Our search team looks for people in collapsed buildings and has to see inside before anyone enters. We need a remote-controlled tracked robot with four flippers and a folding sensor arm.

1. Pass through a gap 550 mm wide. Length over the tracks, flippers flat, at most 950 mm.
2. Weigh 40 kg, so that two people can carry it over rubble.
3. Drive at 0.8 m/s. Climb a 45 degree ramp, and stand on it with the power off.
4. Raise its belly 200 mm off the floor by its flippers. Survive one end dropping 100 mm onto concrete.
5. Look level over a 1.0 m wall with the camera in the arm's head. The head carries 0.65 kg of payload.
6. Carry our laser scanner, attitude sensor, network camera, two fisheye cameras, thermal and CO2 sensors, lamp, microphone and speaker. A scanner or camera that stands in the open takes a push of 100 N at its centre.
7. Run for 40 minutes on two of our battery packs (22.2 V, 8 Ah, 165 x 56 x 64 mm each). Packs are changed without tools.
8. If the radio link fails, every drive is off within 1 s and nothing sinks. The robot also has a stop button of its own.
9. Work in dry grit and brick dust, which must stay out of the track drives. A worn track is changed on site with hand tools.
10. We order two robots a year and aim at 35,000 euros each for bought parts and shop work. A small machine shop will build them. It has no budget for moulds or dies, and two people for assembly.

# The design

**What the rubble asks of the drives**

I size the drives for 45 kg, because the first sum of the parts already lies above the 40 kg asked for.

- **Ramp:** 45 x 9.81 x sin 45 = 312 N, or 78 N for each of four tracks. At a belt pitch radius of 70 mm that is 5.5 N m. If the rear pair pulls alone, it is 10.9 N m.
- **Lifting the body:** a quarter of the weight, 110 N, at a flipper length of 225 mm asks 25 N m. On uneven ground one flipper may take nearly two thirds of the weight, so I set a short-time load of 63 N m, which is 280 N at the tip.
- **Arm:** the design loads are 20 N m at the shoulder and 8 N m at the elbow. The payload alone makes 0.65 x 9.81 x 0.93 = 5.9 N m of the first.

**Four flippers and no main tracks**

The usual layout puts a main track along the body and a flipper beside it. With a 160 mm body in a 550 mm gap, each side has 195 mm. Two running gaps of 15 mm leave about 80 mm for each belt, and the robot needs two more driven belts when mass is already short.

I let the flippers do all the driving. Each has one belt in a track 145 mm wide. The price is a belly that doesn't drive: a beam between the tracks can hang the robot up until the flippers lift it.

The pivots stand 210 mm apart, and the tracks are 830 mm long when flat. I don't use the spare length, because a longer flipper asks more torque of its pivot.

**Turning a flipper in a narrow body**

The body is 148 mm wide inside. A motor with its brake and encoder is 106 mm long. Even if the body grew until the robot filled the 550 mm gap, each side would have about 107 mm, so two motors end to end on one pivot axis would leave no room for reducers.

So each pivot gets a hollow strain wave unit, 160:1, set in the side wall. Its motor lies across the body beside it and drives it by a toothed belt, 14 to 60 teeth, 686:1 in all. At each end, the left and right motors lie at different heights and pass each other. The unit's crossed rollers carry the flipper.

The unit is rated at 40 N m, which covers the even lift. The amplifier allows 92 N m for short loads, which covers the 63.

**Letting a fall slip**

A drop would otherwise go straight into the reducer's teeth. The flipper's inner plate is therefore pinched between two dry linings by a disc spring: 4,590 N x 0.35 x 2 faces x 34 mm = 109 N m. That lies above the drive's peak and below the 147 N m that the reducer stands for a moment. When one end drops 100 mm, half the weight falls on two tips and slips them by about 7 degrees. The angle sensor reads the flipper itself, so a slip doesn't lose the position.

**Driving the track from inside**

The body is full of pitch motors, so the track motor lies lengthwise in the flipper and only a 5 mm cable passes through the pivot. A 19:1 gearhead and a 3:1 bevel pair give 0.177 x 57 x 0.79 = 8.0 N m steady, rated at 7.9, with 16 N m peak. At 24 V the belt runs at 0.89 m/s. The motor's 0.4 N m brake holds 0.4 x 57 = 23 N m at the wheel. The bevel pinion has two bearings of its own, so the gearhead's shaft only turns it.

**A track without a mould**

A moulded track would suit the job, but eight belts a year can't pay for the mould, and the price aim rules it out. I take a stock T10 polyurethane belt, 890 mm long, with aramid cords. Bars, wavy fins and edge lips are cut from polyurethane profile and welded on.

The drive rims and idlers are turned and milled from 7075. Acetal skids carry the belt between the wheels. The greased edge lips run on the bevelled rims of the side plates and keep grit out. Screws, dowels or the pivot shaft fill the plates' holes.

Two springs of 150 N push the idler out. To change a belt, one removes the outer plate's 22 screws and four more at the inner tip. The nuts of two draw rods then pull the idler back by 16 mm, and the belt comes off sideways.

**An arm that looks over a wall**

From a shoulder 362 mm above the floor, a single link would have to be at least 638 mm long. Laid forward with the head on it, it would end about 700 mm ahead of the robot's middle, far beyond the tracks, which end at 415 mm. Two links of 340 and 406 mm fold instead. The elbow axis lies 35 mm ahead of the upper tubes, so the forearm folds alongside them.

Worm gearmotors hold the arm without power:

- **Shoulder:** 8 x 3 x 0.95 = 22.8 N m, rated at 22, against 20.
- **Elbow:** 3.5 x 2.6 x 0.95 = 8.6 N m, rated at 8.5, against 8.

Since a worm can't be driven back, each large gear sits in a slip clutch, set to 34 and 17 N m. The wrist has two bought servos with their own gears, brakes and sensors. This costs the shop two sheet brackets and an adapter, but no gears.

**Body, materials and shop work**

At two robots a year, nearly every piece begins as sheet, plate, bar, tube or powder. The side walls are 6 mm 7075, joined by two 8 mm bulkheads. Belly pan, end panels and deck are 5052 sheet. Housings and mounts are milled or turned from 6061. Shapes that would otherwise need moulds, such as gear cases, nose shoes, elbow hood and battery tray, are printed in PA12.

**Power, stop and cables**

The packs lie on the deck in a tray with tunnels for two hook-and-loop straps, so the body stays shut when they are changed. A contactor feeds all twelve drives. Its coil runs through the stop button and through a radio relay that opens after 0.5 s without commands. Ten brakes then fall in and two worms lock, while radio and cameras stay on.

Track cables run through the hollow pivots. Arm cables run outside the links, with slack at shoulder and elbow.

**Order of assembly**

The pitch drives go on the side walls, and the bulkheads join these. Each flipper is built outwards from its pivot: clutch, drive wheel, motor mount with idler, outer hub, belt, outer plate. Belly pan, electronics, deck and arm follow, and the packs come last.

**Check against the brief**

1. Width: met, 484 mm over the screw heads. Length: met, 832 mm with the idlers' play.
2. Mass: missed. The estimate is 45.4 kg, and more than half of it is in the flippers. Brakes and clutches are part of the cause, and I keep them for items 3, 4 and 8. Before release, 5.4 kg must come out, mostly from the flippers, or the buyer must accept 45.4 kg. It has to be worked out how thin the flippers' plates, wheels, skids and belts may become. Together these weigh 10.5 kg, and if they alone gave the 5.4 kg, half of them would have to go.
3. Speed: to be tested. The 0.89 m/s at 24 V become about 0.82 on the packs' nominal 22.2 V, and under 0.8 once these fall below about 21.6 V, so a faster gear ratio has to be worked out. Ramp: torque and brake suffice, but the rear pair alone would exceed its steady rating; how long its motors stand that must be calculated. Grip is to be tested.
4. Lift: met, 209 mm with the flippers 55 degrees down. Drop: to be tested.
5. View: met, camera at about 1,100 mm. Payload: not shown. The elbow's rated 8.5 N m lie only 6% above an estimated 8, so its load, and the wrist's against the servos' 2 N m, must be summed from the parts' masses.
6. Sensors: all have places. Push: to be tested. The worst bracket, the front camera's, sees 100 N x 85 mm / 64 mm³ = 133 MPa across its foot's screw holes.
7. Run time: to be tested. 355 Wh allows a mean of 530 W, about what four track motors draw at rated current. Pack change: met, with hook-and-loop straps and plugs.
8. Radio loss: the relay is set to 0.5 s; to be tested on the robot. Sinking: the clutches are the weakest links, and hold 109 N m against 63 at a flipper, and 34 and 17 against 20 and 8 in the arm. The wrist brakes' torque is still to be asked of their maker. Stop button: met, it opens the contactor's coil circuit.
9. Dust: to be tested. Track change: to be tested. It needs only hand tools, but 26 screws are many in the field.
10. Price: not costed; bought parts and shop hours still have to be priced. The stock belt, the bought wrist servos and the absence of moulds serve it.

Heat is the other weak spot. The flippers have no vents, because these would let grit into the track drives. The motor mount leads the heat into the side plates instead, and I estimate the track motor's winding at 135 C at rated load. This needs a test, against the limit that the motor's maker gives. The model below doesn't yet have the 5.4 kg taken out.

design.py (build123d, millimetres) builds the pieces and their assembly, and ends with product, the parts list, where each made piece names the folder of its shop programs. Its other words: bodies: what moves as one, the first standing still; joins: how the copies of a body hold; joints: a tree, each at 0 in the pose drawn; stops: copies that meet at the end of a range; couples: gears, screws, belts and cables; rolls: how it runs on the floor; springs: their two ends; cables: drawn only; order: each copy with the way it comes from, and how far; show: about six seconds of the product at work; along: threaded on before the wire is fixed; yearly: how many are made in a year; spec: the ratings, loads, sizes and flows of such a product; drives: what moves each axis; tools: tool points with their payload. Part 1 of 5:

FILE: design.py
"""Tracked rescue robot with four flippers and a folding sensor arm.

X is forward, Y left and Z up; the origin lies on the floor, midway between the flipper pivots.
"""
import math

from build123d import *


# ---------------------------------------------------------------- main sizes and pose
PIVOT_X, PIVOT_Z = 105, 85  # flipper pivots; the height is the rolling radius
FLIPPER_L = 225  # pivot to idler
TRACK_W = 145
CHASSIS_HALF_W, FLIPPER_GAP = 80, 15
FRONT_UP, REAR_UP, FLIPPER_SWING = 23, 21, 95
SHOULDER_AT = (-124, 362)
UPPER_L, FOREARM_L, TILT_TO_PAN = 340, 406, 66
SHOULDER_ANGLE, ELBOW_OPEN, HEAD_UP = 130, 13, 32
FIT = 0.05  # play of a spigot, taken off the shaft
LEAD_IN = 0.5
PIN_FIT = 0.02  # a dowel's hole is reamed so much under to grip it, or over to slide on it

# ---------------------------------------------------------------- fasteners (ISO metric coarse); all are set with medium thread locker
THREAD_PITCH = {2.5: 0.45, 3: 0.5, 4: 0.7, 5: 0.8, 6: 1}
TAP_DRILL = {2.5: 2.05, 3: 2.5, 4: 3.3, 5: 4.2, 6: 5}
CLEARANCE = {2.5: 2.9, 3: 3.4, 4: 4.5, 5: 5.5, 6: 6.6}
CAP_HEAD = {3: (5.5, 3, 2.5), 4: (7, 4, 3), 5: (8.5, 5, 4), 6: (10, 6, 5)}  # ISO 4762: across, high, key
BUTTON_HEAD = {2.5: (4.7, 1.4, 1.5), 3: (5.7, 1.65, 2), 4: (7.6, 2.2, 2.5), 5: (9.5, 2.75, 3)}  # ISO 7380
CLINCH_SHANK = 4.2  # of a self-clinching nut M3
FLAT_HEAD = {3: (6.72, 1.86, 2), 4: (8.96, 2.48, 2.5)}  # ISO 10642
X, Y, Z = Vector(1, 0, 0), Vector(0, 1, 0), Vector(0, 0, 1)
UP, DOWN = (Align.CENTER, Align.CENTER, Align.MIN), (Align.CENTER, Align.CENTER, Align.MAX)


def polar(r, angle):
    return r * math.cos(math.radians(angle)), r * math.sin(math.radians(angle))


def ring(diameter, count, start=0):
    return [polar(diameter / 2, start + k * 360 / count) for k in range(count)]


def grid(xs, ys):
    return [(x, y) for x in xs for y in ys]


def level(spots, z):
    return [(x, y, z) for x, y in spots]


def carried(frame, spots):
    """Spots of a frame, seen from the frame that it stands in."""
    return [tuple((frame * Location(spot)).position)[:len(spot)] for spot in spots]


# ---------------------------------------------------------------- flipper: x to the tip, z outward from the track's inner edge
PLATE_R, PLATE_T, PLATE_LAND = 65, 3, 1  # outside its land, a plate's rim is bevelled for the belt's lip
INNER_Z, MID = 4, TRACK_W / 2
OUTER_Z = TRACK_W - INNER_Z  # the plates' insides
INNER_FACE, OUTER_FACE = INNER_Z - PLATE_T, OUTER_Z + PLATE_T
HUB_D, HUB_T, HUB_SCREWS = 92, 8, ring(80, 8)

# The track is a stock T10 belt (DIN 7721) with aramid cords and two K10 guides; its lugs and lips are welded on.
# Twelve teeth of each drive rim carry 1,400 N, where the drive pulls with 230 N and the brake with 330.
TRACK_PITCH, WHEEL_TEETH, TRACK_BELT_W, CARCASS_T = 10, 44, 141.5, 2
TOOTH_ROOT, TOOTH_TIP, TOOTH_H = 5.3, 3.5, 2.5
WHEEL_R, RIM_T = 69.1, 2
PLAIN_R, BELT_R = WHEEL_R - TOOTH_H, WHEEL_R + CARCASS_T  # the teeth's tips, which run on idlers and skids, and the belt's back
GAP_W, GAP_DEPTH, GAP_ANGLE, GAP_R, TEETH_W = 6.6, 2.9, 25, 2.1, 15  # between a drive rim's teeth
GUIDE_Z, GUIDE_ROOT, GUIDE_TIP, GUIDE_H, GUIDE_PLAY = 20, 10, 6, 6, 0.2  # the guides run between the coned faces of both pairs of rims
LIP_W, LIP_T = 10, 1.5  # only these greased lips touch the plates, which spread each by 0.75; the belt floats 0.2 each way
STATIONS, STAGGER, LUG_EDGE, LUG_H = 20, 9, 5, 14  # two bars, then two groups of fins, five times round
BAR_ROOT, BAR_TOP = 8, 3
FINS, FIN_T, FIN_PITCH, FIN_WAVE, FIN_BEND = 4, 3, 7.5, 4, 24  # 250 N on a station's eight fins are 4.4 MPa in their welds

# Pitch clutch: the inner plate is pinched between two linings. 4,590 N x 0.35 x 2 faces x 34 mm slip at 109 N m,
# over the drive's peak of 92 and under the reducer's momentary 147. A fall of 100 mm on two tips slips them by 7 degrees.
PITCH_LINING, PITCH_SEAL = (78, 58, 1.5), (78, 1.8)  # outside, bore, thickness; the O-ring round it
PITCH_DISC, PITCH_PRESSED = (71, 36, 2, 2.6), 1.4  # DIN 2093 C 71: outside, bore, thickness, free cone
NUT_THREAD, NUT_PITCH, NUT_D, NUT_H = 35, 1.5, 52, 8  # lock nut KM 7
FLANGE_D, FLANGE_T, REGISTER_D, SPIGOT_D, RING_HOLE = 84, 5, 68, 56, 7.3
SHAFT_D, SHAFT_BORE, SHAFT_END, COLLAR_D = 30, 22, 117, 33  # the collar bears on the inner ring only
LINER_D, LINER_BORE, LINER_WAY, LINER_Z, LINER_SEAT = 16, 12, 16.25, (-84, 124), 6

WHEEL_BEARING = (30, 42, 7)  # 6806-2RS. Bearing seats are drawn at their nominal size: tight on the ring that turns, sliding on the other
IDLER_BEARING, PINION_BEARING = (25, 37, 7), (20, 32, 7)  # 6805-2RS and 6804-2RS
CLIP_T, CLIP_SLOT, CLIP_WIDE, CLIP_HOLE = 1.2, 1.3, 4, 2
AXLE_CLIP, STEM_CLIP = (23.9, 3, 4.4, 4.2), (19, 2.6, 4, 3.6)  # DIN 471, 25 and 20: groove, back, lugs, gap
HUB_HALF, HUB_SPIGOT, HUB_FLANGE, RIM_SCREWS, RIM_DOWEL = 33, 48, 64, ring(56, 4, 45), (28, 0)  # the dowels put both rims' teeth in step
RIM_W, WEB_T, RIM_LIGHTENING = 34, 4, (ring(96, 8, 22.5), 25)
RIM_SEAT = GUIDE_Z + GUIDE_TIP / 2  # from the middle of the track
BEVEL_MODULE, BEVEL_TEETH, BEVEL_PINION_TEETH, BEVEL_FACE = 2, 54, 18, 14

# The bevel pinion runs in two bearings of its own, which take 1.0 and 0.5 kN on the brake and bear 2.4. A shim sets its cone
# distance, and two dowels its line. The gearhead's keyed shaft slides in its stem, and only turns it.
PINION_BACK, PINION_END, SHIM, BEARING_GAP = 56, 83, (28, 20, 0.5), 6
HOUSING_D, HOUSING_FLANGE, HOUSING_T, HOUSING_SPIGOT = 40, 68, 4, 44
HOUSING_SCREWS, CASE_SCREWS = grid((-12, 12), (-26.5, 26.5)), grid((-28, 28), (0,))
CASE_R, CASE_WALL, CASE_HALF, CASE_MOUTH, CASE_PLAY = 61.5, 2, 22, 55.5, 0.3
BACKING_R, BACKING_W = PLAIN_R - 1, 26  # gear case and nose shoe back the belt between its guides
SHOE_WALL, SHOE_TOE, SHOE_BOSS, SHOE_PAD, SHOE_ROOM = 3, 25, 16, 8, (46, 27)  # the room is the motor's
SLEEVE_D, SLEEVE_BORE, SLEEVE_COLLAR = 8, 6.2, (11, 1)  # steel sleeves take the screws' preload off the shoe
IDLER_DISH, IDLER_WEB, IDLER_HUB_R, IDLER_HUB_END, IDLER_LIGHTENING = 5, 3, 21, 26, (ring(88, 6), 32)

# The idler's axle floats in two guide blocks, and two springs of 150 N hold each strand at that: 45 K change it by 2 N.
# For a belt change, the blocks are unscrewed and the nuts of two draw rods pull the idler back by 16, square to the mount;
# the guides pass over the rims from 15 on.
YOKE_R, YOKE_T, YOKE_BORE, JOURNAL_BORE = 44, 20, 43, 14  # the axle passes round the motor
TIP_SQUARE, TIP_PLAY = 12, 1.2
BLOCK_L, BLOCK_W, BLOCK_FLOOR, BLOCK_POCKET, BLOCK_PIN = 36, 33, 5.5, 10, 9.4  # the pin goes in over the wheel's rim
SPRING_D, SPRING_WIRE, SPRING_COILS, SPRING_FREE = 12, 2, 24, 108
SPRING_Y, EAR_W, EAR_Y, ROD_L, ROD_IN, ROD_NUT_GAP = 34, 22, 42, 120, 11, 2  # in use the nuts stand clear of the ears
MOUNT_X, GEARHEAD_X, MOUNT_H, MOUNT_FOOT, MOUNT_CORNER, MOUNT_RECESS, MOUNT_WINDOW = 78, 90, 48, 7, 8.5, 7, (46, 30)
SADDLE_X, SADDLE_T, SADDLE_BORE = 130, 10, 43  # the mount's second wall, round the gearhead
WAIST_X, WAIST_W, WAIST_Y = 110, 16, 12  # room for the spanner of the draw rods' nuts
MOUNT_OUTER = grid((93, 125), (-15, 15))
MOUNT_INNER, MOUNT_DOWELS = grid((112,), (-6, 6)) + MOUNT_OUTER[2:], grid((84, 125), (0,))  # a driver reaches these screws past the wall's end
SKID_X, SKID_Y, SKID_PITCH = 122, 52, 27  # the skids' screws
SKID_AT, SKID_L, SKID_BODY, SKID_H, SKID_TOE, SKID_END, SKID_RIB, SKID_BEVEL = 108, 140, 102, 21, 6, 10, 4, 2
SKID_GROOVE, SKID_WINDOWS = (10, 4), ((-44, 24), (0, 18), (44, 24))  # wide and deep; place and width
MOTOR_D, MOTOR_L, ENCODER_L, BRAKE_L = 40, 71, 11, 24  # 24 V 150 W
GEARHEAD_D, GEARHEAD_L, GEARHEAD_PILOT, GEARHEAD_SHAFT, GEARHEAD_SCREWS = 42, 55.5, 28, 12, ring(35, 4, 45)

# The track cable crosses the drive wheel in a closed channel, and is clipped to the mount and tied to the motor from there on.
TRACK_CABLE_D, CHANNEL_W, CHANNEL_ANGLE, CHANNEL_WELL, BUSH_L, BUSH_COLLAR = 5, 6, 22.5, 26, 8, 1.5
P_CLIP_W, P_CLIP_T, P_CLIP_SCREW, P_CLIP_END, P_CLIP_GAP = 10, 1.2, 10.5, 15.5, 0.2
CABLE_DOWN_X, CABLE_LOW, CABLE_CLIP_Z, CABLE_ANGLE, CABLE_NOTCH, MOTOR_TIES = 94.5, -15, 44, -25, 8, (158, 190)
CABLE_Y, CABLE_R = MOUNT_H / 2 + P_CLIP_T + TRACK_CABLE_D / 2, (MOTOR_D + TRACK_CABLE_D) / 2
CABLE_SPOT = polar(CABLE_R, CABLE_ANGLE)  # on the motor, as y and z

# ---------------------------------------------------------------- pitch drive: z outward from the side wall's inside
WALL_T = 6
REDUCER_OD, REDUCER_BODY, REDUCER_FLANGE, REDUCER_RATIO = 95, 74, 8, 160  # strain wave unit, size 20
REDUCER_DEPTH, REDUCER_OUT, REDUCER_IN = 25.5, 19, 31.5  # from the flange's inner face
OUTPUT_D, INPUT_D, INPUT_THREAD, REDUCER_SHAFT, REDUCER_BORE = 62, 34, 4.5, 26, 21
REDUCER_SCREWS, OUTPUT_SCREWS, INPUT_SCREWS = ring(84, 12), ring(46, 8, 22.5), ring(27.5, 3)
BELT_PITCH, BELT_TEETH, BELT_W, BELT_Z = 5, 70, 9, -18  # HTD 5M, 350 long
BIG_TEETH, SMALL_TEETH, PULLEY_FACE, BELT_CENTRES = 60, 14, 10, 73.3
PITCH_LINE, GROOVE_W, GROOVE_DEPTH = 0.57, 3.2, 2.2
BELL_D, BELL_BORE, PULLEY_WEB = 82, 78, 4
PITCH_MOTOR_Z, PITCH_MOTOR_SCREWS, PITCH_MOTOR_PILOT = -38, ring(22, 3, 60), 15
BRACKET_T, BRACKET_LEG, BRACKET_W, BRACKET_SCREWS = 3, (16, 26), 30, grid((21,), (-8, 8))
MOTOR_BEARING_ANGLE = {1: 200, -1: 28}  # where the motor lies, seen from the pivot at +x and at -x
SENSOR_D, SENSOR_H, SENSOR_Y, SENSOR_SCREWS = 36, 10, 16.5, ring(30, 2)  # the angle sensor rides on the liner, on its own bearings
SENSOR_COLLAR, SENSOR_COLLAR_H = 22.5, 5.5
LEAF_T, LEAF_W, LEAF_BEND, LEAF_SCREWS = 0.3, 26, 1.5, grid((5.5,), (-8, 8))  # a spring leaf keeps its case from turning

# ---------------------------------------------------------------- chassis
WALL_X, WALL_LOW, WALL_TOP, WALL_CUT, WALL_RADIUS = 202, 30, 202, 52, 4
INSIDE = CHASSIS_HALF_W - WALL_T  # half the clear width
EDGE_Y = CHASSIS_HALF_W - WALL_T / 2
PANEL_T, PAN_T, SHEET_R, STAY_T = 3, 3, 2, 4  # the stays of scanner and front camera bear a push of 100 N
DECK_Z = WALL_TOP + PANEL_T
DECK_SCREWS, END_SCREWS, PAN_SCREWS = (-185, -111, -37, 37, 111, 185), (92, 138, 184), (-125, 0, 125)
WALL_POCKETS, WALL_SKIN = ((-97, 170, 174, 38), (97, 170, 174, 38)), 2  # x, height, long, high
BULKHEAD_X, BULKHEAD_T, BULKHEAD_LOW, BULKHEAD_SCREWS = 161, 8, 50, (62, 132)
BULKHEAD_POST, BULKHEAD_WINDOW = 20, 48  # the angle sensors go in beside the post
TRAY_Z, TRAY_SCREWS = 146, grid((-161, 161), (-60, 60))
TRAY_TOP = TRAY_Z + PANEL_T
BAY_Z, BAY_SCREWS = 118, (-56, -8, 8, 56)  # fuse block and converters on the bulkheads
STATION_X, AMP_Y, AMP_EAR = (-114, -38, 38, 114), 50, 33  # amplifiers and boards on the tray
BOARD_L, BOARD_W, BOARD_T, BOARD_SCREWS, STANDOFF = 60, 46, 1.6, grid((-26, 26), (-19, 19)), 8
BOARD_PLUGS = {"in": (24, 0), "out": (-24, 0), "motor": (-14, 17), "sensor": (0, -17), "first": (14, 17), "second": (14, -17), "spare": (-14, -17)}
BREAKER_AT, HOLDER_AT, CONTACTOR_AT, REGULATOR_AT = (-35, 176), (35, 176), (44, 176), (-14, 176)  # on the end panels
BREAKER_SCREWS, CONTACTOR_SCREWS, REGULATOR_SCREWS, ROCKER = grid((-18, 18), (0,)), grid((-22, 22), (0,)), grid((0,), (-14, 14)), (22, 10)
LATCH_Y, LATCH_L, LATCH_W, LATCH_T, LATCH_SCREWS, TONGUE = 51, 62, 18, 1, grid((-5, 5), (-57.5,)), 10  # two toggle latches hook over tongues of the deck
STOP_AT, STOP_BOX, STOP_SCREWS, TAIL = (-231, 24), (40, 40, 32), grid((0,), (-14, 14)), 48  # on top, behind the housing
PACK_X, PACK_L, PACK_W, PACK_H, PACK_SOCKET = 98, 165, 56, 64, 6
PACK_BED, FENCE_T, FENCE_H, PACK_PLAY, PACK_SCREWS = 6, 1.5, 4, 0.6, grid((-52, 52), (-36, 36))
CROSS_TUNNEL, LONG_TUNNEL = 2, 3.5  # the straps pass under the packs' tray, above the deck
STRAP_T, STRAP_W, PAD = 1.5, 30, (40, 104, 4)
GROMMETS, GROMMET_HOLE, SMALL_HOLE, LARGE_HOLE = ((-8, 46), (-8, -46), (192, -34)), 14, 10, 20
RADIO_X, RADIO, RADIO_SCREWS = -116, (146, 144, 26), grid((-50, 50), (-50, 50))
ENCODER_AT, ENCODER_BOX, ENCODER_SCREWS = (150, -66), (66, 14, 44), grid((-22, 22), (0,))
ATTITUDE_X, ATTITUDE_SCREWS = -8, grid((0,), (-18, 18))
FRONT_CAMERA_Y, FRONT_CAMERA_Z, FRONT_FOOT = 55, 292, grid((191,), (47, 63))
CAMERA, CAMERA_DEPTH, CAMERA_SCREWS = 32, 22, (-9, 9)
POSTS, POST_D, POST_H, POST_THREAD = grid((-196, -34), (-66, 66)), 12, 38, 11
PLATFORM_X, PLATFORM_W, PLATFORM_T = (-208, -25), 150, 5
PLATFORM_Z = DECK_Z + POST_H + PLATFORM_T
PLUG_AT, PLUG_SCREWS = (-36, -36), grid((0,), (-13, 13))
SCANNER_AT, SCANNER_TILT, SCANNER, SCANNER_SCREWS = (-20, 321), -12, 50, (-12, 12)
SCANNER_FOOT = grid((-37,), (-12, 12))

# ---------------------------------------------------------------- arm: x along the link, z toward the right side
# It carries sensors only. The worms lock, so each big gear sits in a slip clutch, which gives just over the drive's peak torque;
# the angle sensors read the links themselves, and the controller takes back what a jolt has slipped.
ARM_BEARING, ARM_BORE, AXLE_D, AXLE_COLLAR, AXLE_PILOT, AXLE_THREAD = (12, 24, 6), 20, 12, 15, 3, 9  # 6901-ZZ
SENSOR_T, SENSOR_EAR, ROTOR_WALL, AIR_GAP = 8, 11, 1.9, 0.5  # hollow angle sensor; its ears lie this far outside its bore
CLUTCH_D, CLUTCH_PLATE_T, CLUTCH_WEB, CLUTCH_BOSS = 57, 3, 3, (24, 5)
LINING_D, LINING_BORE, LINING_T = 54, 47, 0.5  # two faces at a radius of 25, friction 0.35
ARM_SEAL, SEAL_SEAT, SEAL_STEP = (55, 1.5), 55.5, 1.5  # two O-rings in the gear's recesses keep its grease off the linings
SEAL_LEAD, SEAL_LEAD_ANGLE = 1.1, 20  # each recess opens in a lead-in for its ring, as ISO 3601-2
CUP_D, CUP_WALL, CUP_FLOOR, CUP_GAP = 46, 2.5, 2, 0.4
CLUTCH_SCREWS, CLUTCH_DOWELS, DOWEL_IN = ring(33, 4), ring(33, 2, 45), 7
# A disc is pressed onto the flat of its curve, to 980 N: two nested ones slip at 34 N m, and one at 17.
# With the linings worn by 0.3 they still hold 28 and 14 N m, against loads of 20 and 8.
ARM_DISC, ARM_PRESSED, SHOULDER_DISCS, ELBOW_DISCS = (40, 20.4, 1, 1.3), 0.85, 2, 1  # DIN 2093 C 40: outside, bore, thickness, free cone
SETTER_THREAD, SETTER_PITCH, SETTER_L, SETTER_BORE, SETTER_HEAD, SETTER_HOLES = 20, 1, 6.5, 15.5, (30, 1.75), (ring(25, 4), 2.5)  # the hollow screw that presses the discs
CHEEK_Z, CHEEK_T, CHEEK_X, CHEEK_TOP, CHEEK_HUMP = 46, 8, (-82, 58), (-14, -27), 22
CHEEK_LOW, CHEEK_POCKET, CHEEK_WAY = PLATFORM_Z - SHOULDER_AT[1], CHEEK_T - PANEL_T, (-32, -86)
CHEEK_SCREWS, COVER_HEIGHTS, COVER_T, COVER_EAR = (-68, -12, 44), (-104, -41), 1.5, 6
ANTENNA_AT, ANTENNA_ANGLE, ANTENNA_L = (-37, 38), 128, 108
SHOULDER_MODULE, SHOULDER_TEETH, SHOULDER_PINION_TEETH, SHOULDER_FACE = 1.25, 60, 20, 9
SHOULDER_CENTRES, SHOULDER_MOTOR_ANGLE = SHOULDER_MODULE * (SHOULDER_TEETH + SHOULDER_PINION_TEETH) / 2, 130
SHOULDER_MOTOR = dict(front=24, back=46, wide=50, high=34, can=34, can_l=64, shaft=10, out=17, boss=29, key=3, screws=grid((17, -37), (-18, 18)), m=4)
SHOULDER_BLOCK_Z, SHOULDER_BLOCK_R = 36, 22
GUARD_R, GUARD_H, GUARD_GAP, GUARD_SCREWS = 19, 9, 1.5, [polar(22, angle) for angle in (-40, 40)]
TUBE_D, TUBE_WALL, TUBE_Y, TUBE_Z, TUBE_FROM, TUBE_TO = 12, 2, 15, 27, 22, 310
SOCKET, SOCKET_D, SOCKET_FLOOR, FORK = 28, TUBE_D + 0.1, 6, (52, 36, 7)
PIN_D, PIN_IN = 3 - PIN_FIT, 14  # cross pins through the tube ends that are bonded into the shoulder block
CLAMP_D, CLAMP_EAR, CLAMP_SCREWS = TUBE_D + FIT, (24, 14), grid((6, 18), (10.5,))  # the elbow's cheeks are clamped on, and come off for relining
SLIT_W, SLIT_R, SLIT_END = 1, 16, (16, 19)  # as the saw leaves it: its radius, and where its centre stops
ELBOW_Y = -20  # the elbow axis lies ahead of the tubes, so that the forearm folds flat
ELBOW_MODULE, ELBOW_TEETH, ELBOW_PINION_TEETH, ELBOW_FACE = 1, 65, 25, 8
ELBOW_CENTRES, ELBOW_MOTOR_ANGLE, ELBOW_MOTOR_LIE = ELBOW_MODULE * (ELBOW_TEETH + ELBOW_PINION_TEETH) / 2, 105, 47
ELBOW_MOTOR = dict(front=18, back=40, wide=40, high=28, can=28, can_l=38, shaft=8, out=19, boss=13, key=2, screws=grid((13, -35), (-15, 15)), m=3)
ELBOW_CHEEK_T, ELBOW_CHEEK_R = 8, 22
ELBOW_HUB_Z, ELBOW_HUB_R, MOTOR_PLATE_T = (-14, 17), 16, 3
HOOD_X, HOOD_R, HOOD_ARC, HOOD_WALL, HOOD_CROWN, HOOD_BOSSES = -11, 55, (8, 160), 2, 3, (40, 125)
BAR, BAR_WALL, BAR_Y, BAR_FROM, PLUG_L = 20, 1.5, 20, 36, 28
PLUG = BAR - 2 * BAR_WALL - 0.2
ARM_CAMERA_AT, ARM_CAMERA_FOOT = (68, 73), (44, 54)
TUBE_TIES, BAR_TIES, TIE_W, TIE_T, BUNDLE_OFF, BUNDLE_ANGLE = (80, 255), (115, 215, 315), 2.5, 1, 10, 20
SERVO_BACK, SERVO_FRONT, SERVO_H, SERVO_W, HORN_D, HORN_Z = 38, 12, 32, 36, 22, 22
SERVO_SCREWS, HORN_SCREWS = grid((-13, 13), (-13, 13)), ring(16, 4, 45)
SERVO_BRAKE_X, SERVO_BRAKE = -27, (20, 7)
ADAPTER_T, ADAPTER, WRIST_T = 5, 34, 2
BAR_TO = FOREARM_L - SERVO_BACK - ADAPTER_T
WRIST_REACH = TILT_TO_PAN - SERVO_BACK  # from a servo's axis to the outside of its bracket
HEAD_L, HEAD_W, HEAD_H, HEAD_T, HEAD_BAR = 92, 84, 54, 1.5, 8
HEAD_BAR_Y, HEAD_BAR_SCREWS = 34, (14, 78)
HEAD_NOTCH, HEAD_SLOT, HEAD_SLOT_X = (34, 39), (44, 5), 10  # the cover leaves the camera's side open, and has a slot at the back
HEAD_BAR_Z = HEAD_H / 2 - HEAD_T - HEAD_BAR / 2
HEAD_CAMERA_Y, LAMP_AT, THERMAL_AT = -20, (24, 4), (4, -2)
HEAD_CAMERA_FEET, THERMAL_FEET, LAMP_FEET = grid((72,), (-31, -9)), grid((72, 80), (5,)), grid((72, 80), (25,))
FACE_SCREWS, MICROPHONE = grid((5, 30), (-17,)), (36, -5)  # into thermal sensor and lamp; a hole in the cover
GAS_FEET, SPEAKER_FEET = grid((42,), (-8, 8)), grid((22,), (-14, 14))

# ---------------------------------------------------------------- frames that pieces and layout share
SHOULDER_MOTOR_AT = Location(polar(SHOULDER_CENTRES, SHOULDER_MOTOR_ANGLE), 90)
ELBOW_MOTOR_AT = Location(polar(ELBOW_CENTRES, ELBOW_MOTOR_ANGLE), ELBOW_MOTOR_LIE)
SHOULDER_GUARD_AT = Location(SHOULDER_MOTOR_AT.position, (0, 0, SHOULDER_MOTOR_ANGLE))
ELBOW_GUARD_AT = Location(ELBOW_MOTOR_AT.position, (0, 0, ELBOW_MOTOR_ANGLE))
HOOD_AT = ELBOW_MOTOR_AT * Location((HOOD_X, 0))
SCANNER_FRAME = Location(SCANNER_AT, SCANNER_TILT)
ARM_SENSOR_SCREWS = ring(AXLE_D + 2 * SENSOR_EAR, 2)
ELBOW_EARS = carried(Rot(0, 0, ELBOW_MOTOR_LIE), ARM_SENSOR_SCREWS)
MOTOR_PLATE_SCREWS = [*ELBOW_EARS, (27, 19)]
HOOD_SCREWS = [polar(HOOD_R - HOOD_CROWN - 5, angle) for angle in HOOD_BOSSES]
ELBOW_BOARD_AT = (2, -6)
PAN_SLOPES = [((side * (WALL_X - WALL_CUT / 2), WALL_LOW + WALL_CUT / 2), Vector(side, -1, 0).normalized()) for side in (-1, 1)]


def pitch_motor_at(end):
    """A pitch motor on its side wall: x points away from the pivot that it drives."""
    return Location((end * PIVOT_X, PIVOT_Z), MOTOR_BEARING_ANGLE[end]) * Location((BELT_CENTRES, 0))


# ---------------------------------------------------------------- features
def facing(point, way):
    return Plane(origin=point, z_dir=way).location


def holes(points, way, d, depth):
    """Holes into the face whose outward normal is way."""
    with Locations(*[facing(point, way) for point in points]):
        Cylinder(d / 2, depth, align=DOWN, mode=Mode.SUBTRACT)


def tapped(points, way, m, depth):
    """Blind threads; the tap drill goes three pitches deeper."""
    holes(points, way, m, depth)
    holes(points, way, TAP_DRILL[m], depth + 3 * THREAD_PITCH[m])


def sunk(points, way, d, mouth, depth):
    """Holes with a 90 degree countersink or lead-in."""
    holes(points, way, d, depth)
    with Locations(*[facing(point, way) for point in points]):
        Cone(d / 2, mouth / 2, (mouth - d) / 2, align=DOWN, mode=Mode.SUBTRACT)


def seat(point, way, d, depth):
    sunk([point], way, d, d + 2 * LEAD_IN, depth)


def slots(spots, length, width, z, depth, angle=0):
    with BuildSketch(Plane.XY.offset(z)) as cut:
        with Locations(*spots):
            SlotOverall(length, width, rotation=angle)
    extrude(cut.sketch, amount=depth, mode=Mode.SUBTRACT)


def outline(profile):
    """The corners (r, z) of a turned profile; a third number is the chamfer on that corner."""
    corners = []
    for before, corner, after in zip([profile[-1], *profile], profile, [*profile[1:], profile[0]]):
        here = Vector(corner[:2])
        for other in (before, after) if len(corner) > 2 else (None,):
            corners.append(tuple(here + (Vector(other[:2]) - here).normalized() * corner[2] if other else here)[:2])
    return corners


def turned(profile):
    with BuildSketch(Plane.XZ) as section:
        Polygon(*outline(profile), align=None)
    revolve(section.sketch, axis=Axis.Z)


def bent(path, t, width, r=SHEET_R):
    """A strip of sheet along the middle line path, as wide as width along z."""
    with BuildSketch() as section:
        with BuildLine():
            FilletPolyline(*path, radius=r + t / 2)
        trace(line_width=t)
    extrude(section.sketch, amount=width / 2, both=True)


def pear(r, corners):
    """A circle drawn out to corners, which are listed anticlockwise."""
    touch = [polar(r, math.degrees(math.atan2(y, x) + turn * math.acos(r / math.hypot(x, y)))) for (x, y), turn in ((corners[0], -1), (corners[-1], 1))]
    with BuildSketch() as shape:
        with BuildLine():
            Polyline(touch[0], *corners, touch[1])
            TangentArc(touch[1], touch[0], tangent=Vector(touch[1]) - Vector(corners[-1]))
        make_face()
    return shape.sketch


def round_hollows(r):
    """Gives a sketch's inside corners the radius that a cutter leaves."""
    offset(amount=r, kind=Kind.INTERSECTION)
    offset(amount=-r)


def spur_teeth(module, teeth, backlash=0.1):
    """Involute teeth of 20 degrees, the first on +x."""
    pitch = module * teeth / 2
    base, tip, root = pitch * math.cos(math.radians(20)), pitch + module, pitch - 1.25 * module
    involute = lambda r: math.degrees(math.tan(a := math.acos(min(base / r, 1))) - a)
    half = lambda r: 90 / teeth - math.degrees(backlash / 2 / pitch) + involute(pitch) - involute(r)
    start = max(base, root)
    radii = [start + (tip - start) * f for f in (0, 0.15, 0.4, 0.7, 1)]
    step = 360 / teeth
    with BuildLine() as tooth:
        for side in (-1, 1):
            Spline(*[polar(r, side * half(r)) for r in radii])
            if root < base:
                Line(polar(root, side * half(base)), polar(base, side * half(base)))
        ThreePointArc(polar(tip, -half(tip)), polar(tip, 0), polar(tip, half(tip)))
        ThreePointArc(polar(root, half(start)), polar(root, step / 2), polar(root, step - half(start)))
    return Face(Wire([edge.rotate(Axis.Z, k * step) for k in range(teeth) for edge in tooth.edges()]))


# ---------------------------------------------------------------- flipper pieces
def on_loop(s, r):
    """The place s along the track's loop of radius r, from the top of the pivot wheel: x runs along it, y points out."""
    half = FLIPPER_L + math.pi * r
    laps, s = divmod(s, half)
    turn = Location((FLIPPER_L, 0), 180) if laps % 2 else Location()
    if s <= FLIPPER_L:
        return turn * Location((s, r))
    return turn * Location((FLIPPER_L, 0), -math.degrees((s - FLIPPER_L) / r)) * Location((0, r))


def stadium(r, inner=None):
    with BuildSketch() as shape:
        with Locations((FLIPPER_L / 2, 0)):
            SlotCenterToCenter(FLIPPER_L, 2 * r)
            if inner:
                SlotCenterToCenter(FLIPPER_L, 2 * inner, mode=Mode.SUBTRACT)
    return shape.sketch


PITCH_R = WHEEL_TEETH * TRACK_PITCH / (2 * math.pi)
TRACK_TEETH = WHEEL_TEETH + round(2 * FLIPPER_L / TRACK_PITCH)
GUIDE_R, BELT_EDGE = WHEEL_R - GUIDE_H, MID - TRACK_BELT_W / 2


def make_track_belt():
    root, land = TOOTH_ROOT / 2, WHEEL_R - PITCH_R
    with BuildPart() as belt:
        with BuildSketch(Plane.YZ) as guides:
            for middle in (MID - GUIDE_Z, MID + GUIDE_Z):
                side = [(GUIDE_R, GUIDE_TIP / 2), (WHEEL_R, GUIDE_ROOT / 2), (PITCH_R, GUIDE_ROOT / 2)]
                Polygon(*[(r, middle + z) for r, z in side], *[(r, middle - z) for r, z in side[::-1]], align=None)
        revolve(guides.sketch, axis=Axis.Z, revolution_arc=180)
        extrude(guides.sketch, amount=FLIPPER_L, dir=X)
        with Locations(Location((FLIPPER_L, 0), 180)):
            add(belt.part)
        with BuildSketch(Plane.XY.offset(BELT_EDGE)) as carcass:
            add(stadium(BELT_R, WHEEL_R))
            with Locations(*[on_loop(k * TRACK_PITCH, PITCH_R) for k in range(TRACK_TEETH)]):
                Polygon((-root, 0), (-root, land), (-TOOTH_TIP / 2, land - TOOTH_H), (TOOTH_TIP / 2, land - TOOTH_H), (root, land), (root, 0), align=None)
        extrude(carcass.sketch, amount=TRACK_BELT_W)
    return belt.part


def make_track_lip():  # drawn as it is made, before the plate spreads it
    with BuildPart() as lip:
        extrude(stadium(BELT_R, BELT_R - LIP_W), amount=LIP_T)
    return lip.part


LUG_R, LUG_L = PIVOT_Z - LUG_H, MID - LUG_EDGE - 1  # welding sinks each lug by 0.1
STATION_STEP = 2 * (FLIPPER_L + math.pi * LUG_R) / STATIONS
FIRST_STATION = -LUG_R * math.radians(180 - (FRONT_UP + REAR_UP) / 2) - STAGGER / 2  # a bar stands on the floor
TRACK_BAR = [(-BAR_ROOT / 2, 0), (BAR_ROOT / 2, 0), (BAR_TOP / 2, LUG_H), (-BAR_TOP / 2, LUG_H)]
TRACK_FIN = [(LUG_L * k / 4, FIN_WAVE * ((k == 2) - 0.4)) for k in range(5)]


def make_track_bar():
    with BuildPart() as bar:
        with BuildSketch():
            Polygon(*TRACK_BAR, align=None)
        extrude(amount=LUG_L)
    return bar.part


def make_track_fin():
    with BuildPart() as fin:
        bent(TRACK_FIN, FIN_T, LUG_H, FIN_BEND)
    return fin.part


def lug_row(shift, z):
    """One row of lugs round the belt, as (piece, place)."""
    row, on_edge = [], Location(Plane(origin=(0, LUG_H / 2, z), x_dir=Z, z_dir=Y))
    for k in range(STATIONS):
        s = FIRST_STATION + k * STATION_STEP + shift
        if k % 4 < 2:
            row.append(("Track bar", on_loop(s, LUG_R) * Pos(0, 0, z)))
        else:
            row += [("Track fin", on_loop(s + (n - (FINS - 1) / 2) * FIN_PITCH, LUG_R) * on_edge) for n in range(FINS)]
    return row


SKID_OUTER = grid((SKID_X - SKID_PITCH, SKID_X, SKID_X + SKID_PITCH), (-SKID_Y, SKID_Y))
SKID_INNER = grid((SKID_X - SKID_PITCH, SKID_X + SKID_PITCH), (-SKID_Y, SKID_Y))
BLOCK_SCREWS = grid((-TIP_SQUARE / 2, TIP_SQUARE / 2), (-TIP_SQUARE / 2, TIP_SQUARE / 2))
TIP_SCREWS = [(FLIPPER_L + x, y) for x, y in BLOCK_SCREWS]


def side_plate(screws):
    """A flipper's side plate, bevelled on top for the belt's lip. A screw or a dowel fills each of its holes."""
    with BuildPart() as plate:
        extrude(stadium(PLATE_R), amount=PLATE_T)
        chamfer(plate.faces().sort_by(Axis.Z)[-1].edges(), PLATE_T - PLATE_LAND)
        holes(level(screws + TIP_SCREWS, PLATE_T), Z, CLEARANCE[4], PLATE_T)
    return plate.part


def make_outer_plate():
    blank = side_plate(MOUNT_OUTER + SKID_OUTER)
    with BuildPart() as plate:
        add(blank)
        holes(level(HUB_SCREWS, PLATE_T), Z, CLEARANCE[5], PLATE_T)
    return plate.part


def make_inner_plate():  # it is also the pitch clutch's disc
    blank = side_plate(MOUNT_INNER + SKID_INNER)
    with BuildPart() as plate:
        add(blank)
        seat((0, 0, PLATE_T), Z, SPIGOT_D, PLATE_T)
        holes(level(MOUNT_DOWELS, PLATE_T), Z, 4 - PIN_FIT, PLATE_T)
    return plate.part


OUTPUT_Z = REDUCER_OUT - REDUCER_FLANGE - WALL_T - FLIPPER_GAP  # the reducer's output face
FLANGE_Z, RING_Z, SPIGOT_TOP = INNER_FACE - PITCH_LINING[2], INNER_Z + PITCH_LINING[2], INNER_Z + 0.5
NUT_Z = RING_Z + PLATE_T + PITCH_DISC[2] + PITCH_DISC[3] - PITCH_PRESSED
THREAD_TOP = NUT_Z + NUT_H + 2
PIVOT_SHAFT = [
    (SHAFT_BORE / 2, 1), (LINER_WAY / 2, 0), (LINER_WAY / 2, OUTPUT_Z + 1.5, LEAD_IN), (14.5, OUTPUT_Z + 1.5), (14.5, OUTPUT_Z),
    ((OUTPUT_D + FIT) / 2, OUTPUT_Z), ((OUTPUT_D + FIT) / 2, OUTPUT_Z - 0.8), (REGISTER_D / 2, OUTPUT_Z - 0.8, LEAD_IN), (REGISTER_D / 2, FLANGE_Z - FLANGE_T),
    (FLANGE_D / 2, FLANGE_Z - FLANGE_T, LEAD_IN), (FLANGE_D / 2, FLANGE_Z, LEAD_IN), ((SPIGOT_D - FIT) / 2, FLANGE_Z), ((SPIGOT_D - FIT) / 2, SPIGOT_TOP, 0.3),
    (NUT_THREAD / 2, SPIGOT_TOP), (NUT_THREAD / 2, THREAD_TOP - 1), (COLLAR_D / 2, THREAD_TOP), (COLLAR_D / 2, MID - HUB_HALF), (SHAFT_D / 2, MID - HUB_HALF),
    (SHAFT_D / 2, MID + HUB_HALF), ((SHAFT_D - FIT) / 2, MID + HUB_HALF + 1), ((SHAFT_D - FIT) / 2, SHAFT_END, 1), (SHAFT_BORE / 2, SHAFT_END)]


def make_pivot_shaft():  # it stays with the reducer when the clutch slips, and the flipper turns on it
    with BuildPart() as shaft:
        turned(PIVOT_SHAFT)
        holes(level(OUTPUT_SCREWS, SPIGOT_TOP), Z, CLEARANCE[4], SPIGOT_TOP - OUTPUT_Z)
    return shaft.part


def make_pressure_ring():  # it slides on the heads of the shaft's eight screws, so that no slip reaches the nut
    with BuildPart() as plate:
        Cylinder(FLANGE_D / 2, PLATE_T, align=UP)
        Hole(NUT_THREAD / 2 + 0.25)
        holes(level(OUTPUT_SCREWS, PLATE_T), Z, RING_HOLE, PLATE_T)
    return plate.part


LINER_L = LINER_Z[1] - LINER_Z[0]
CABLE_LINER = [(LINER_BORE / 2, 0, LEAD_IN), (LINER_D / 2, 0, LEAD_IN), (LINER_D / 2, LINER_L, LEAD_IN), (LINER_BORE / 2, LINER_L, LEAD_IN)]


def make_cable_liner():  # bonded into the outer hub, so the angle sensor on its far end reads the flipper itself
    with BuildPart() as liner:
        turned(CABLE_LINER)
    return liner.part


OUTER_HUB_Z, OUTER_BOSS, OUTER_COLLAR_H, STAY_X = MID + HUB_HALF, 37, 3, MOUNT_X - 0.1
CHANNEL = [(0, 0), (CABLE_Y / math.tan(math.radians(CHANNEL_ANGLE)), CABLE_Y), (MOUNT_X + CHANNEL_W, CABLE_Y)]
HUB_LIGHTENING, STAY_LIGHTENING = (ring(62, 8, CHANNEL_ANGLE)[1:], 18), ((60, 4), 22)


def make_outer_hub():  # its tail stays the mount against the belt's pull while the outer plate is off
    tail, web = pear(HUB_D / 2, [(STAY_X, -WAIST_Y), (STAY_X, CABLE_Y + CHANNEL_W)]), LINER_Z[1] - LINER_SEAT
    with BuildPart() as hub:
        with BuildSketch(Plane.XY.offset(OUTER_Z)):
            add(tail)
        extrude(amount=-HUB_T)
        drums((OUTER_BOSS, OUTER_HUB_Z + OUTER_COLLAR_H, OUTER_Z), (COLLAR_D, OUTER_HUB_Z, OUTER_Z))
        seat((0, 0, OUTER_HUB_Z), -Z, SHAFT_D, web - OUTER_HUB_Z)
        seat((0, 0, web), -Z, LINER_D + FIT, LINER_SEAT)
        holes([(0, 0, OUTER_Z)], Z, CHANNEL_WELL, OUTER_Z - LINER_Z[1])  # the cable bends here
        for a, b in zip(CHANNEL, CHANNEL[1:]):
            run = Vector(b) - Vector(a)
            slots([Vector(a) + run / 2], run.length + CHANNEL_W, CHANNEL_W, OUTER_Z - CHANNEL_W, CHANNEL_W, math.degrees(math.atan2(run.Y, run.X)))
        holes(level(HUB_SCREWS, OUTER_Z), Z, 5, HUB_T)
        holes(level(HUB_LIGHTENING[0], OUTER_Z), Z, HUB_LIGHTENING[1], HUB_T)
        holes([(*STAY_LIGHTENING[0], OUTER_Z)], Z, STAY_LIGHTENING[1], HUB_T)
    return hub.part


GEAR_SEAT = RIM_SEAT - WEB_T  # the bevel gear's web lies between the inner rim and the hub
DRIVE_HUB = [
    (19.5, WHEEL_BEARING[2] - HUB_HALF), (WHEEL_BEARING[1] / 2, WHEEL_BEARING[2] - HUB_HALF), (WHEEL_BEARING[1] / 2, -HUB_HALF, LEAD_IN),
    ((HUB_SPIGOT - FIT) / 2, -HUB_HALF, LEAD_IN), ((HUB_SPIGOT - FIT) / 2, -GEAR_SEAT), (HUB_FLANGE / 2, -GEAR_SEAT, LEAD_IN), (HUB_FLANGE / 2, 8 - GEAR_SEAT),
    (23, 8 - GEAR_SEAT), (23, RIM_SEAT - 8), (HUB_FLANGE / 2, RIM_SEAT - 8), (HUB_FLANGE / 2, RIM_SEAT, LEAD_IN), ((HUB_SPIGOT - FIT) / 2, RIM_SEAT),
    ((HUB_SPIGOT - FIT) / 2, HUB_HALF, LEAD_IN), (WHEEL_BEARING[1] / 2, HUB_HALF, LEAD_IN), (WHEEL_BEARING[1] / 2, HUB_HALF - WHEEL_BEARING[2]), (19.5, HUB_HALF - WHEEL_BEARING[2])]


def make_drive_hub():
    with BuildPart() as hub:
        turned(DRIVE_HUB)
        holes(level(RIM_SCREWS, RIM_SEAT), Z, 4, RIM_SEAT + GEAR_SEAT)
        holes([(*RIM_DOWEL, RIM_SEAT)], Z, 4 - PIN_FIT, RIM_SEAT + GEAR_SEAT)
    return hub.part


def guide_cone(r):
    """A rim's inner face out to the radius r, alongside the belt's guide."""
    slope = (GUIDE_ROOT - GUIDE_TIP) / 2 / GUIDE_H
    return [(GUIDE_R - GUIDE_PLAY / slope, 0), (r, GUIDE_PLAY + (r - GUIDE_R) * slope)]


RIM_INSIDE, GAP_L = PLAIN_R - RIM_T, TEETH_W + 0.5
DRIVE_RIM = [(HUB_SPIGOT / 2, 0, LEAD_IN), *guide_cone(WHEEL_R), (WHEEL_R, TEETH_W), (PLAIN_R, TEETH_W), (PLAIN_R, RIM_W, LEAD_IN), (RIM_INSIDE, RIM_W),
             (RIM_INSIDE, WEB_T + 3), (RIM_INSIDE - 3, WEB_T), (HUB_SPIGOT / 2, WEB_T)]


def gap_flank(out):
    """A point on the flank of the gap that lies on +x, so far outside the teeth's tips."""
    return WHEEL_R + out, GAP_W / 2 + out * math.tan(math.radians(GAP_ANGLE))


def make_drive_rim():
    (root, narrow), (mouth, wide) = gap_flank(-GAP_DEPTH), gap_flank(1)
    with BuildSketch() as gap:
        Polygon((root, narrow), (root, -narrow), (mouth, -wide), (mouth, wide), align=None)
        fillet(gap.vertices().group_by(Axis.X)[0], GAP_R)
    with BuildPart() as rim:
        turned(DRIVE_RIM)
        with BuildSketch():
            with PolarLocations(0, WHEEL_TEETH):
                add(gap.sketch)
        extrude(amount=GAP_L, mode=Mode.SUBTRACT)
        holes(level(RIM_SCREWS, WEB_T), Z, CLEARANCE[4], WEB_T)
        holes([(*RIM_DOWEL, WEB_T)], Z, 4 + PIN_FIT, WEB_T)
        holes(level(RIM_LIGHTENING[0], WEB_T), Z, RIM_LIGHTENING[1], WEB_T)
    return rim.part


# The pinion and its housing lie along z, with the pitch cone's apex at the origin: z is the flipper's -x.
FRONT_BEARING = -PINION_BACK - SHIM[2] - PINION_BEARING[2]  # the faces that bear on the housing's shoulder
REAR_BEARING = FRONT_BEARING - BEARING_GAP
STEM_GROOVE, HOUSING_FRONT, HOUSING_FACE, HOUSING_END = REAR_BEARING - PINION_BEARING[2], -PINION_BACK - SHIM[2], HOUSING_T - MOUNT_X, -MOUNT_X - 2.5
PINION_HOUSING = [
    (14.5, FRONT_BEARING), (PINION_BEARING[1] / 2, FRONT_BEARING), (PINION_BEARING[1] / 2, HOUSING_FRONT, LEAD_IN), (HOUSING_D / 2, HOUSING_FRONT, LEAD_IN),
    (HOUSING_D / 2, HOUSING_FACE), (HOUSING_FLANGE / 2, HOUSING_FACE, LEAD_IN), (HOUSING_FLANGE / 2, -MOUNT_X, LEAD_IN), ((HOUSING_SPIGOT - FIT) / 2, -MOUNT_X),
    ((HOUSING_SPIGOT - FIT) / 2, HOUSING_END, LEAD_IN), (PINION_BEARING[1] / 2, HOUSING_END, LEAD_IN), (PINION_BEARING[1] / 2, REAR_BEARING), (14.5, REAR_BEARING)]


def make_pinion_housing():
    with BuildPart() as housing:
        turned(PINION_HOUSING)
        holes(level(HOUSING_SCREWS, HOUSING_FACE), Z, CLEARANCE[4], HOUSING_T)
        holes(level(CASE_SCREWS, HOUSING_FACE), Z, CLEARANCE[3], HOUSING_T)
    return housing.part


CASE_INSIDE, CASE_LID, CASE_COLLAR, CASE_RIB_END, CASE_GUSSETS = CASE_R - CASE_WALL, CASE_HALF - CASE_WALL, HUB_FLANGE / 2 + CASE_PLAY, 20, 7
GEAR_CASE = [(CASE_MOUTH, -CASE_HALF), (CASE_R, -CASE_HALF), (CASE_R, CASE_HALF), (CASE_COLLAR, CASE_HALF), (CASE_COLLAR, RIM_SEAT - 8), (CASE_COLLAR + CASE_WALL, RIM_SEAT - 8),
             (CASE_COLLAR + CASE_WALL, CASE_LID), (CASE_INSIDE, CASE_LID), (CASE_INSIDE, 1.5 - CASE_HALF), (CASE_MOUTH, 1.5 - CASE_HALF)]

def make_gear_case():  # it stands between the drive rims and shuts the bevel pair in with its grease; under a stone, its collar bears on the hub
    face = -HOUSING_FACE
    with BuildPart() as case:
        with BuildSketch():  # the rib that backs the belt
            Circle(BACKING_R)
            with Locations((CASE_RIB_END, 0)):
                Rectangle(BACKING_R, 2 * BACKING_R, align=(Align.MIN, Align.CENTER), mode=Mode.SUBTRACT)
        extrude(amount=BACKING_W / 2, both=True)
        with BuildSketch(Plane.YZ.offset(face)):  # the neck, and its bosses
            Circle(CASE_HALF)
            SlotCenterToCenter(2 * CASE_SCREWS[1][0], 10)
        extrude(amount=-face / 3)
        Cylinder(CASE_INSIDE + 0.5, 2 * CASE_HALF, mode=Mode.SUBTRACT)
        turned(GEAR_CASE)
        for k in range(CASE_GUSSETS):
            with BuildSketch(Plane.XZ.rotated((0, 0, 60 + k * 240 / (CASE_GUSSETS - 1)))):
                Polygon((CASE_COLLAR + 1, CASE_LID + 1), (CASE_COLLAR + 1, CASE_LID - 4), (CASE_R - 1, -10), (CASE_R - 1, CASE_LID + 1), align=None)
            extrude(amount=CASE_WALL / 2, both=True)
        holes([(face, 0, 0)], X, HOUSING_D + 2 * CASE_PLAY, face - CASE_COLLAR - 2 * CASE_WALL)
        holes([(face, y, z) for y, z in CASE_SCREWS], X, 4, 6)  # for inserts
    return case.part


IDLER_SEAT_R, IDLER_FLOOR, IDLER_BEARINGS = IDLER_BEARING[1] / 2, IDLER_DISH + IDLER_WEB, (IDLER_DISH + IDLER_BEARING[2], IDLER_HUB_END - IDLER_BEARING[2])
IDLER_WHEEL = [(IDLER_SEAT_R - 1.5, IDLER_BEARINGS[0]), (IDLER_SEAT_R, IDLER_BEARINGS[0]), (IDLER_SEAT_R, IDLER_DISH, LEAD_IN), (CASE_R, IDLER_DISH), (CASE_R, 0),
               *guide_cone(PLAIN_R), (PLAIN_R, RIM_W, LEAD_IN), (RIM_INSIDE, RIM_W), (RIM_INSIDE, IDLER_HUB_END), (IDLER_SEAT_R, IDLER_HUB_END, LEAD_IN),
               (IDLER_SEAT_R, IDLER_BEARINGS[1]), (IDLER_SEAT_R - 1.5, IDLER_BEARINGS[1])]


def make_idler_wheel():
    with BuildPart() as wheel:
        turned(IDLER_WHEEL)
        with BuildSketch(Plane.XY.offset(IDLER_FLOOR)):  # between hub and rim
            Circle(RIM_INSIDE)
            Circle(IDLER_HUB_R, mode=Mode.SUBTRACT)
        extrude(amount=RIM_W, mode=Mode.SUBTRACT)
        holes(level(IDLER_LIGHTENING[0], IDLER_FLOOR), Z, IDLER_LIGHTENING[1], IDLER_WEB)
    return wheel.part


JOURNAL_R, JOURNAL_FROM, JOURNAL_TO = IDLER_BEARING[0] / 2, RIM_SEAT + IDLER_DISH, RIM_SEAT + IDLER_HUB_END  # from the middle of the track
BLOCK_Z, BLOCK_H = MID - INNER_Z, BLOCK_FLOOR + BLOCK_POCKET
YOKE_HALF, AXLE_END, AXLE_HOLLOW = JOURNAL_FROM - 2, BLOCK_Z - BLOCK_FLOOR - 0.1, JOURNAL_FROM + 2
IDLER_HALF = [(YOKE_R, EAR_W / 2), (YOKE_BORE / 2 + 7, EAR_W / 2), (JOURNAL_R + 1.5, YOKE_HALF), (JOURNAL_R + 1.5, JOURNAL_FROM), (JOURNAL_R, JOURNAL_FROM), (JOURNAL_R, JOURNAL_TO),
              (AXLE_CLIP[0] / 2, JOURNAL_TO), (AXLE_CLIP[0] / 2, JOURNAL_TO + CLIP_SLOT), (JOURNAL_R, JOURNAL_TO + CLIP_SLOT), (JOURNAL_R, AXLE_END, LEAD_IN),
              (JOURNAL_BORE / 2, AXLE_END), (JOURNAL_BORE / 2, AXLE_HOLLOW), (0, AXLE_HOLLOW)]
IDLER_AXLE = [(r, -z, *rest) for r, z, *rest in IDLER_HALF[::-1]] + IDLER_HALF
SLIDE_HOLE = 4.1


def make_idler_axle():  # it slides, and doesn't turn
    with BuildPart() as axle:
        turned(IDLER_AXLE)
        with Locations(*[(side * (YOKE_T + YOKE_R) / 2, 0) for side in (-1, 1)]):  # the yoke's two flats
            Box(YOKE_R, 2 * YOKE_R + 2, 2 * YOKE_HALF, mode=Mode.SUBTRACT)
        seat((-YOKE_T / 2, 0, 0), -X, YOKE_BORE, YOKE_T)
        holes([(-YOKE_T / 2, *CABLE_SPOT)], -X, CABLE_NOTCH, YOKE_T)
        holes([(-YOKE_T / 2, side * SPRING_Y, 0) for side in (-1, 1)], -X, 6, YOKE_T)  # a draw rod from behind, a screw of the shoe from the front
        holes([(-JOURNAL_R, 0, side * (BLOCK_Z - BLOCK_PIN)) for side in (-1, 1)], -X, SLIDE_HOLE, 2 * JOURNAL_R)
    return axle.part


def make_guide_block():  # the pocket's ends are the axle's stops; a cross pin, on which the axle slides, ties both plates together
    with BuildPart() as block:
        with BuildSketch():
            SlotOverall(BLOCK_L, BLOCK_W)
        extrude(amount=BLOCK_H)
        slots([(0, 0)], 2 * (JOURNAL_R + TIP_PLAY), 2 * (JOURNAL_R + FIT), BLOCK_FLOOR, BLOCK_POCKET)
        holes(level(BLOCK_SCREWS, 0), -Z, 4, BLOCK_FLOOR)
        holes([(BLOCK_L / 2, 0, BLOCK_PIN)], X, 4 - PIN_FIT, BLOCK_L)
    return block.part


def make_nose_shoe():  # it stands between the idler wheels, on the yoke
    foot, (room_x, room_y) = YOKE_T / 2, SHOE_ROOM
    with BuildSketch() as nose:
        Circle(BACKING_R)
        Rectangle(2 * BACKING_R, 2 * BACKING_R, align=(Align.MAX, Align.CENTER), mode=Mode.SUBTRACT)
        Rectangle(SHOE_TOE, 2 * BACKING_R, align=(Align.MAX, Align.CENTER))
    with BuildPart() as shoe:
        with BuildSketch(Plane.YZ.offset(foot)):  # two hollow struts, with the screws at their feet
            with Locations(*grid((-SPRING_Y, SPRING_Y), (0,))):
                Circle(SHOE_BOSS / 2)
        extrude(amount=BACKING_R)
        extrude(nose.sketch, amount=BACKING_W / 2, both=True, mode=Mode.INTERSECT)
        with BuildSketch():  # the sole
            add(nose.sketch)
            with Locations((-BACKING_R / 2, 0)):
                SlotCenterToCenter(BACKING_R, 2 * (BACKING_R - SHOE_WALL), mode=Mode.SUBTRACT)
        extrude(amount=BACKING_W / 2, both=True)
        with BuildSketch():  # the web, clear of yoke and motor
            add(nose.sketch)
            side = [(-SHOE_TOE, BACKING_R - SHOE_WALL - 1), (-foot, YOKE_R + 2), (foot, YOKE_R + 2), (foot, room_y), (room_x - 8, room_y), (room_x, room_y - 8)]
            Polygon(*[(x, -y) for x, y in side], *side[::-1], align=None, mode=Mode.SUBTRACT)
        extrude(amount=SHOE_WALL / 2, both=True)
        holes([(BACKING_R, side * SPRING_Y, 0) for side in (-1, 1)], X, SLEEVE_D + 0.3, BACKING_R)
        holes([(BACKING_R, side * SPRING_Y, 0) for side in (-1, 1)], X, SLEEVE_COLLAR[0] + 0.5, BACKING_R - foot - SHOE_PAD + SLEEVE_COLLAR[1])
    return shoe.part


SPRING_FROM, SPRING_TO = SADDLE_X, FLIPPER_L - YOKE_T / 2


def make_tension_spring():
    with BuildPart() as spring:
        with BuildSketch():
            Circle(SPRING_D / 2)
            Circle(SPRING_D / 2 - SPRING_WIRE, mode=Mode.SUBTRACT)
        extrude(amount=SPRING_TO - SPRING_FROM)
    return spring.part


P_CLIPS = [Location(Plane(origin=(x, MOUNT_H / 2, MID + z), x_dir=way, z_dir=Y)) for x, z, way in ((CABLE_DOWN_X, CABLE_CLIP_Z, -X), (SADDLE_X - SADDLE_T / 2, CABLE_LOW, -Z))]


def make_motor_mount():  # leads the losses of gearhead and motor into both plates: at the rated load these run at 65 C, and the winding at 135
    saddle, wall, (window, window_d) = SADDLE_X - SADDLE_T, GEARHEAD_X - MOUNT_X, MOUNT_WINDOW
    upper, lower = (carried(clip, [(P_CLIP_SCREW, 0, 0)]) for clip in P_CLIPS)
    with BuildPart() as mount:
        with BuildSketch(Plane.XZ):
            with Locations(((MOUNT_X + SADDLE_X) / 2, MID)):
                Rectangle(SADDLE_X - MOUNT_X, OUTER_Z - INNER_Z)
            with Locations(((GEARHEAD_X + saddle) / 2, MID)):
                RectangleRounded(saddle - GEARHEAD_X, OUTER_Z - INNER_Z - 2 * MOUNT_FOOT, MOUNT_CORNER, mode=Mode.SUBTRACT)
        extrude(amount=MOUNT_H / 2, both=True)
        with Locations(*[(WAIST_X, side * (WAIST_Y + MOUNT_H / 2), MID) for side in (-1, 1)]):
            Box(WAIST_W, MOUNT_H, TRACK_W, mode=Mode.SUBTRACT)
        with Locations((SADDLE_X - SADDLE_T / 2, 0, MID)):  # ears for the springs and their rods
            Box(SADDLE_T, 2 * EAR_Y, EAR_W)
        seat((MOUNT_X, 0, MID), -X, HOUSING_SPIGOT, MOUNT_RECESS)
        holes([(GEARHEAD_X, 0, MID)], X, GEARHEAD_PILOT, wall)
        holes([(GEARHEAD_X, y, MID + z) for y, z in GEARHEAD_SCREWS], X, CLEARANCE[4], wall)
        holes([(MOUNT_X, y, MID + z) for y, z in HOUSING_SCREWS], -X, 4, wall)
        seat((SADDLE_X, 0, MID), X, SADDLE_BORE, SADDLE_T)
        holes([(SADDLE_X, side * SPRING_Y, MID) for side in (-1, 1)], X, CLEARANCE[6], SADDLE_T)
        holes([(SADDLE_X, 0, MID + side * window) for side in (-1, 1)], X, window_d, SADDLE_X - MOUNT_X)
        for spots, z, way in ((MOUNT_OUTER, OUTER_Z, Z), (MOUNT_INNER, INNER_Z, -Z)):
            holes(level(spots[:2], z), way, 4, 2 * MOUNT_FOOT)
            tapped(level(spots[2:], z), way, 4, 8.5)
        holes(level(MOUNT_DOWELS, INNER_Z), -Z, 4 + PIN_FIT, 2 * MOUNT_FOOT)
        holes(upper, Y, 4, MOUNT_H / 2)
        tapped(lower, Y, 4, 7)
    return mount.part


SKID_W, SKID_HOLE = OUTER_Z - INNER_Z, PLAIN_R - SKID_Y


def make_belt_skid():  # the belt's teeth slide on its sole, z = 0; its toes reach in between belt and wheels
    with BuildPart() as skid:
        Box(SKID_L, SKID_W, SKID_TOE, align=UP)
        chamfer(skid.faces().sort_by(Axis.Z)[0].edges().filter_by(Axis.Y), SKID_BEVEL)
        Box(SKID_BODY, SKID_W, SKID_H, align=UP)
        with BuildSketch(Plane.XY.offset(SKID_TOE)):
            RectangleRounded(SKID_BODY - 2 * SKID_RIB, SKID_W - 2 * SKID_END, 7)
        extrude(amount=SKID_H, mode=Mode.SUBTRACT)
        with BuildSketch():
            for y, width in SKID_WINDOWS:
                with Locations((0, y)):
                    RectangleRounded(SKID_BODY - 4 * SKID_RIB, width, 7)
        extrude(amount=SKID_TOE, mode=Mode.SUBTRACT)
        with Locations(*grid((0,), (-GUIDE_Z, GUIDE_Z))):  # for the belt's guides
            Box(SKID_L, *SKID_GROOVE, align=UP, mode=Mode.SUBTRACT)
        for side in (-1, 1):
            holes([(x - SKID_AT, side * SKID_W / 2, SKID_HOLE) for x, _ in SKID_OUTER[::2]], Y * side, 4, SKID_END)
    return skid.part


# ---------------------------------------------------------------- pitch drive pieces
def pulley_teeth(teeth):
    r = teeth * BELT_PITCH / (2 * math.pi) - PITCH_LINE
    with BuildSketch() as wheel:
        Circle(r)
        with PolarLocations(r, teeth):
            SlotOverall(2 * GROOVE_DEPTH, GROOVE_W, mode=Mode.SUBTRACT)
    return wheel.sketch


PULLEY_R = BIG_TEETH * BELT_PITCH / (2 * math.pi) - PITCH_LINE
PULLEY_TOP = BELT_Z + PULLEY_FACE / 2 + REDUCER_FLANGE + REDUCER_IN  # z = 0 on the reducer's input end
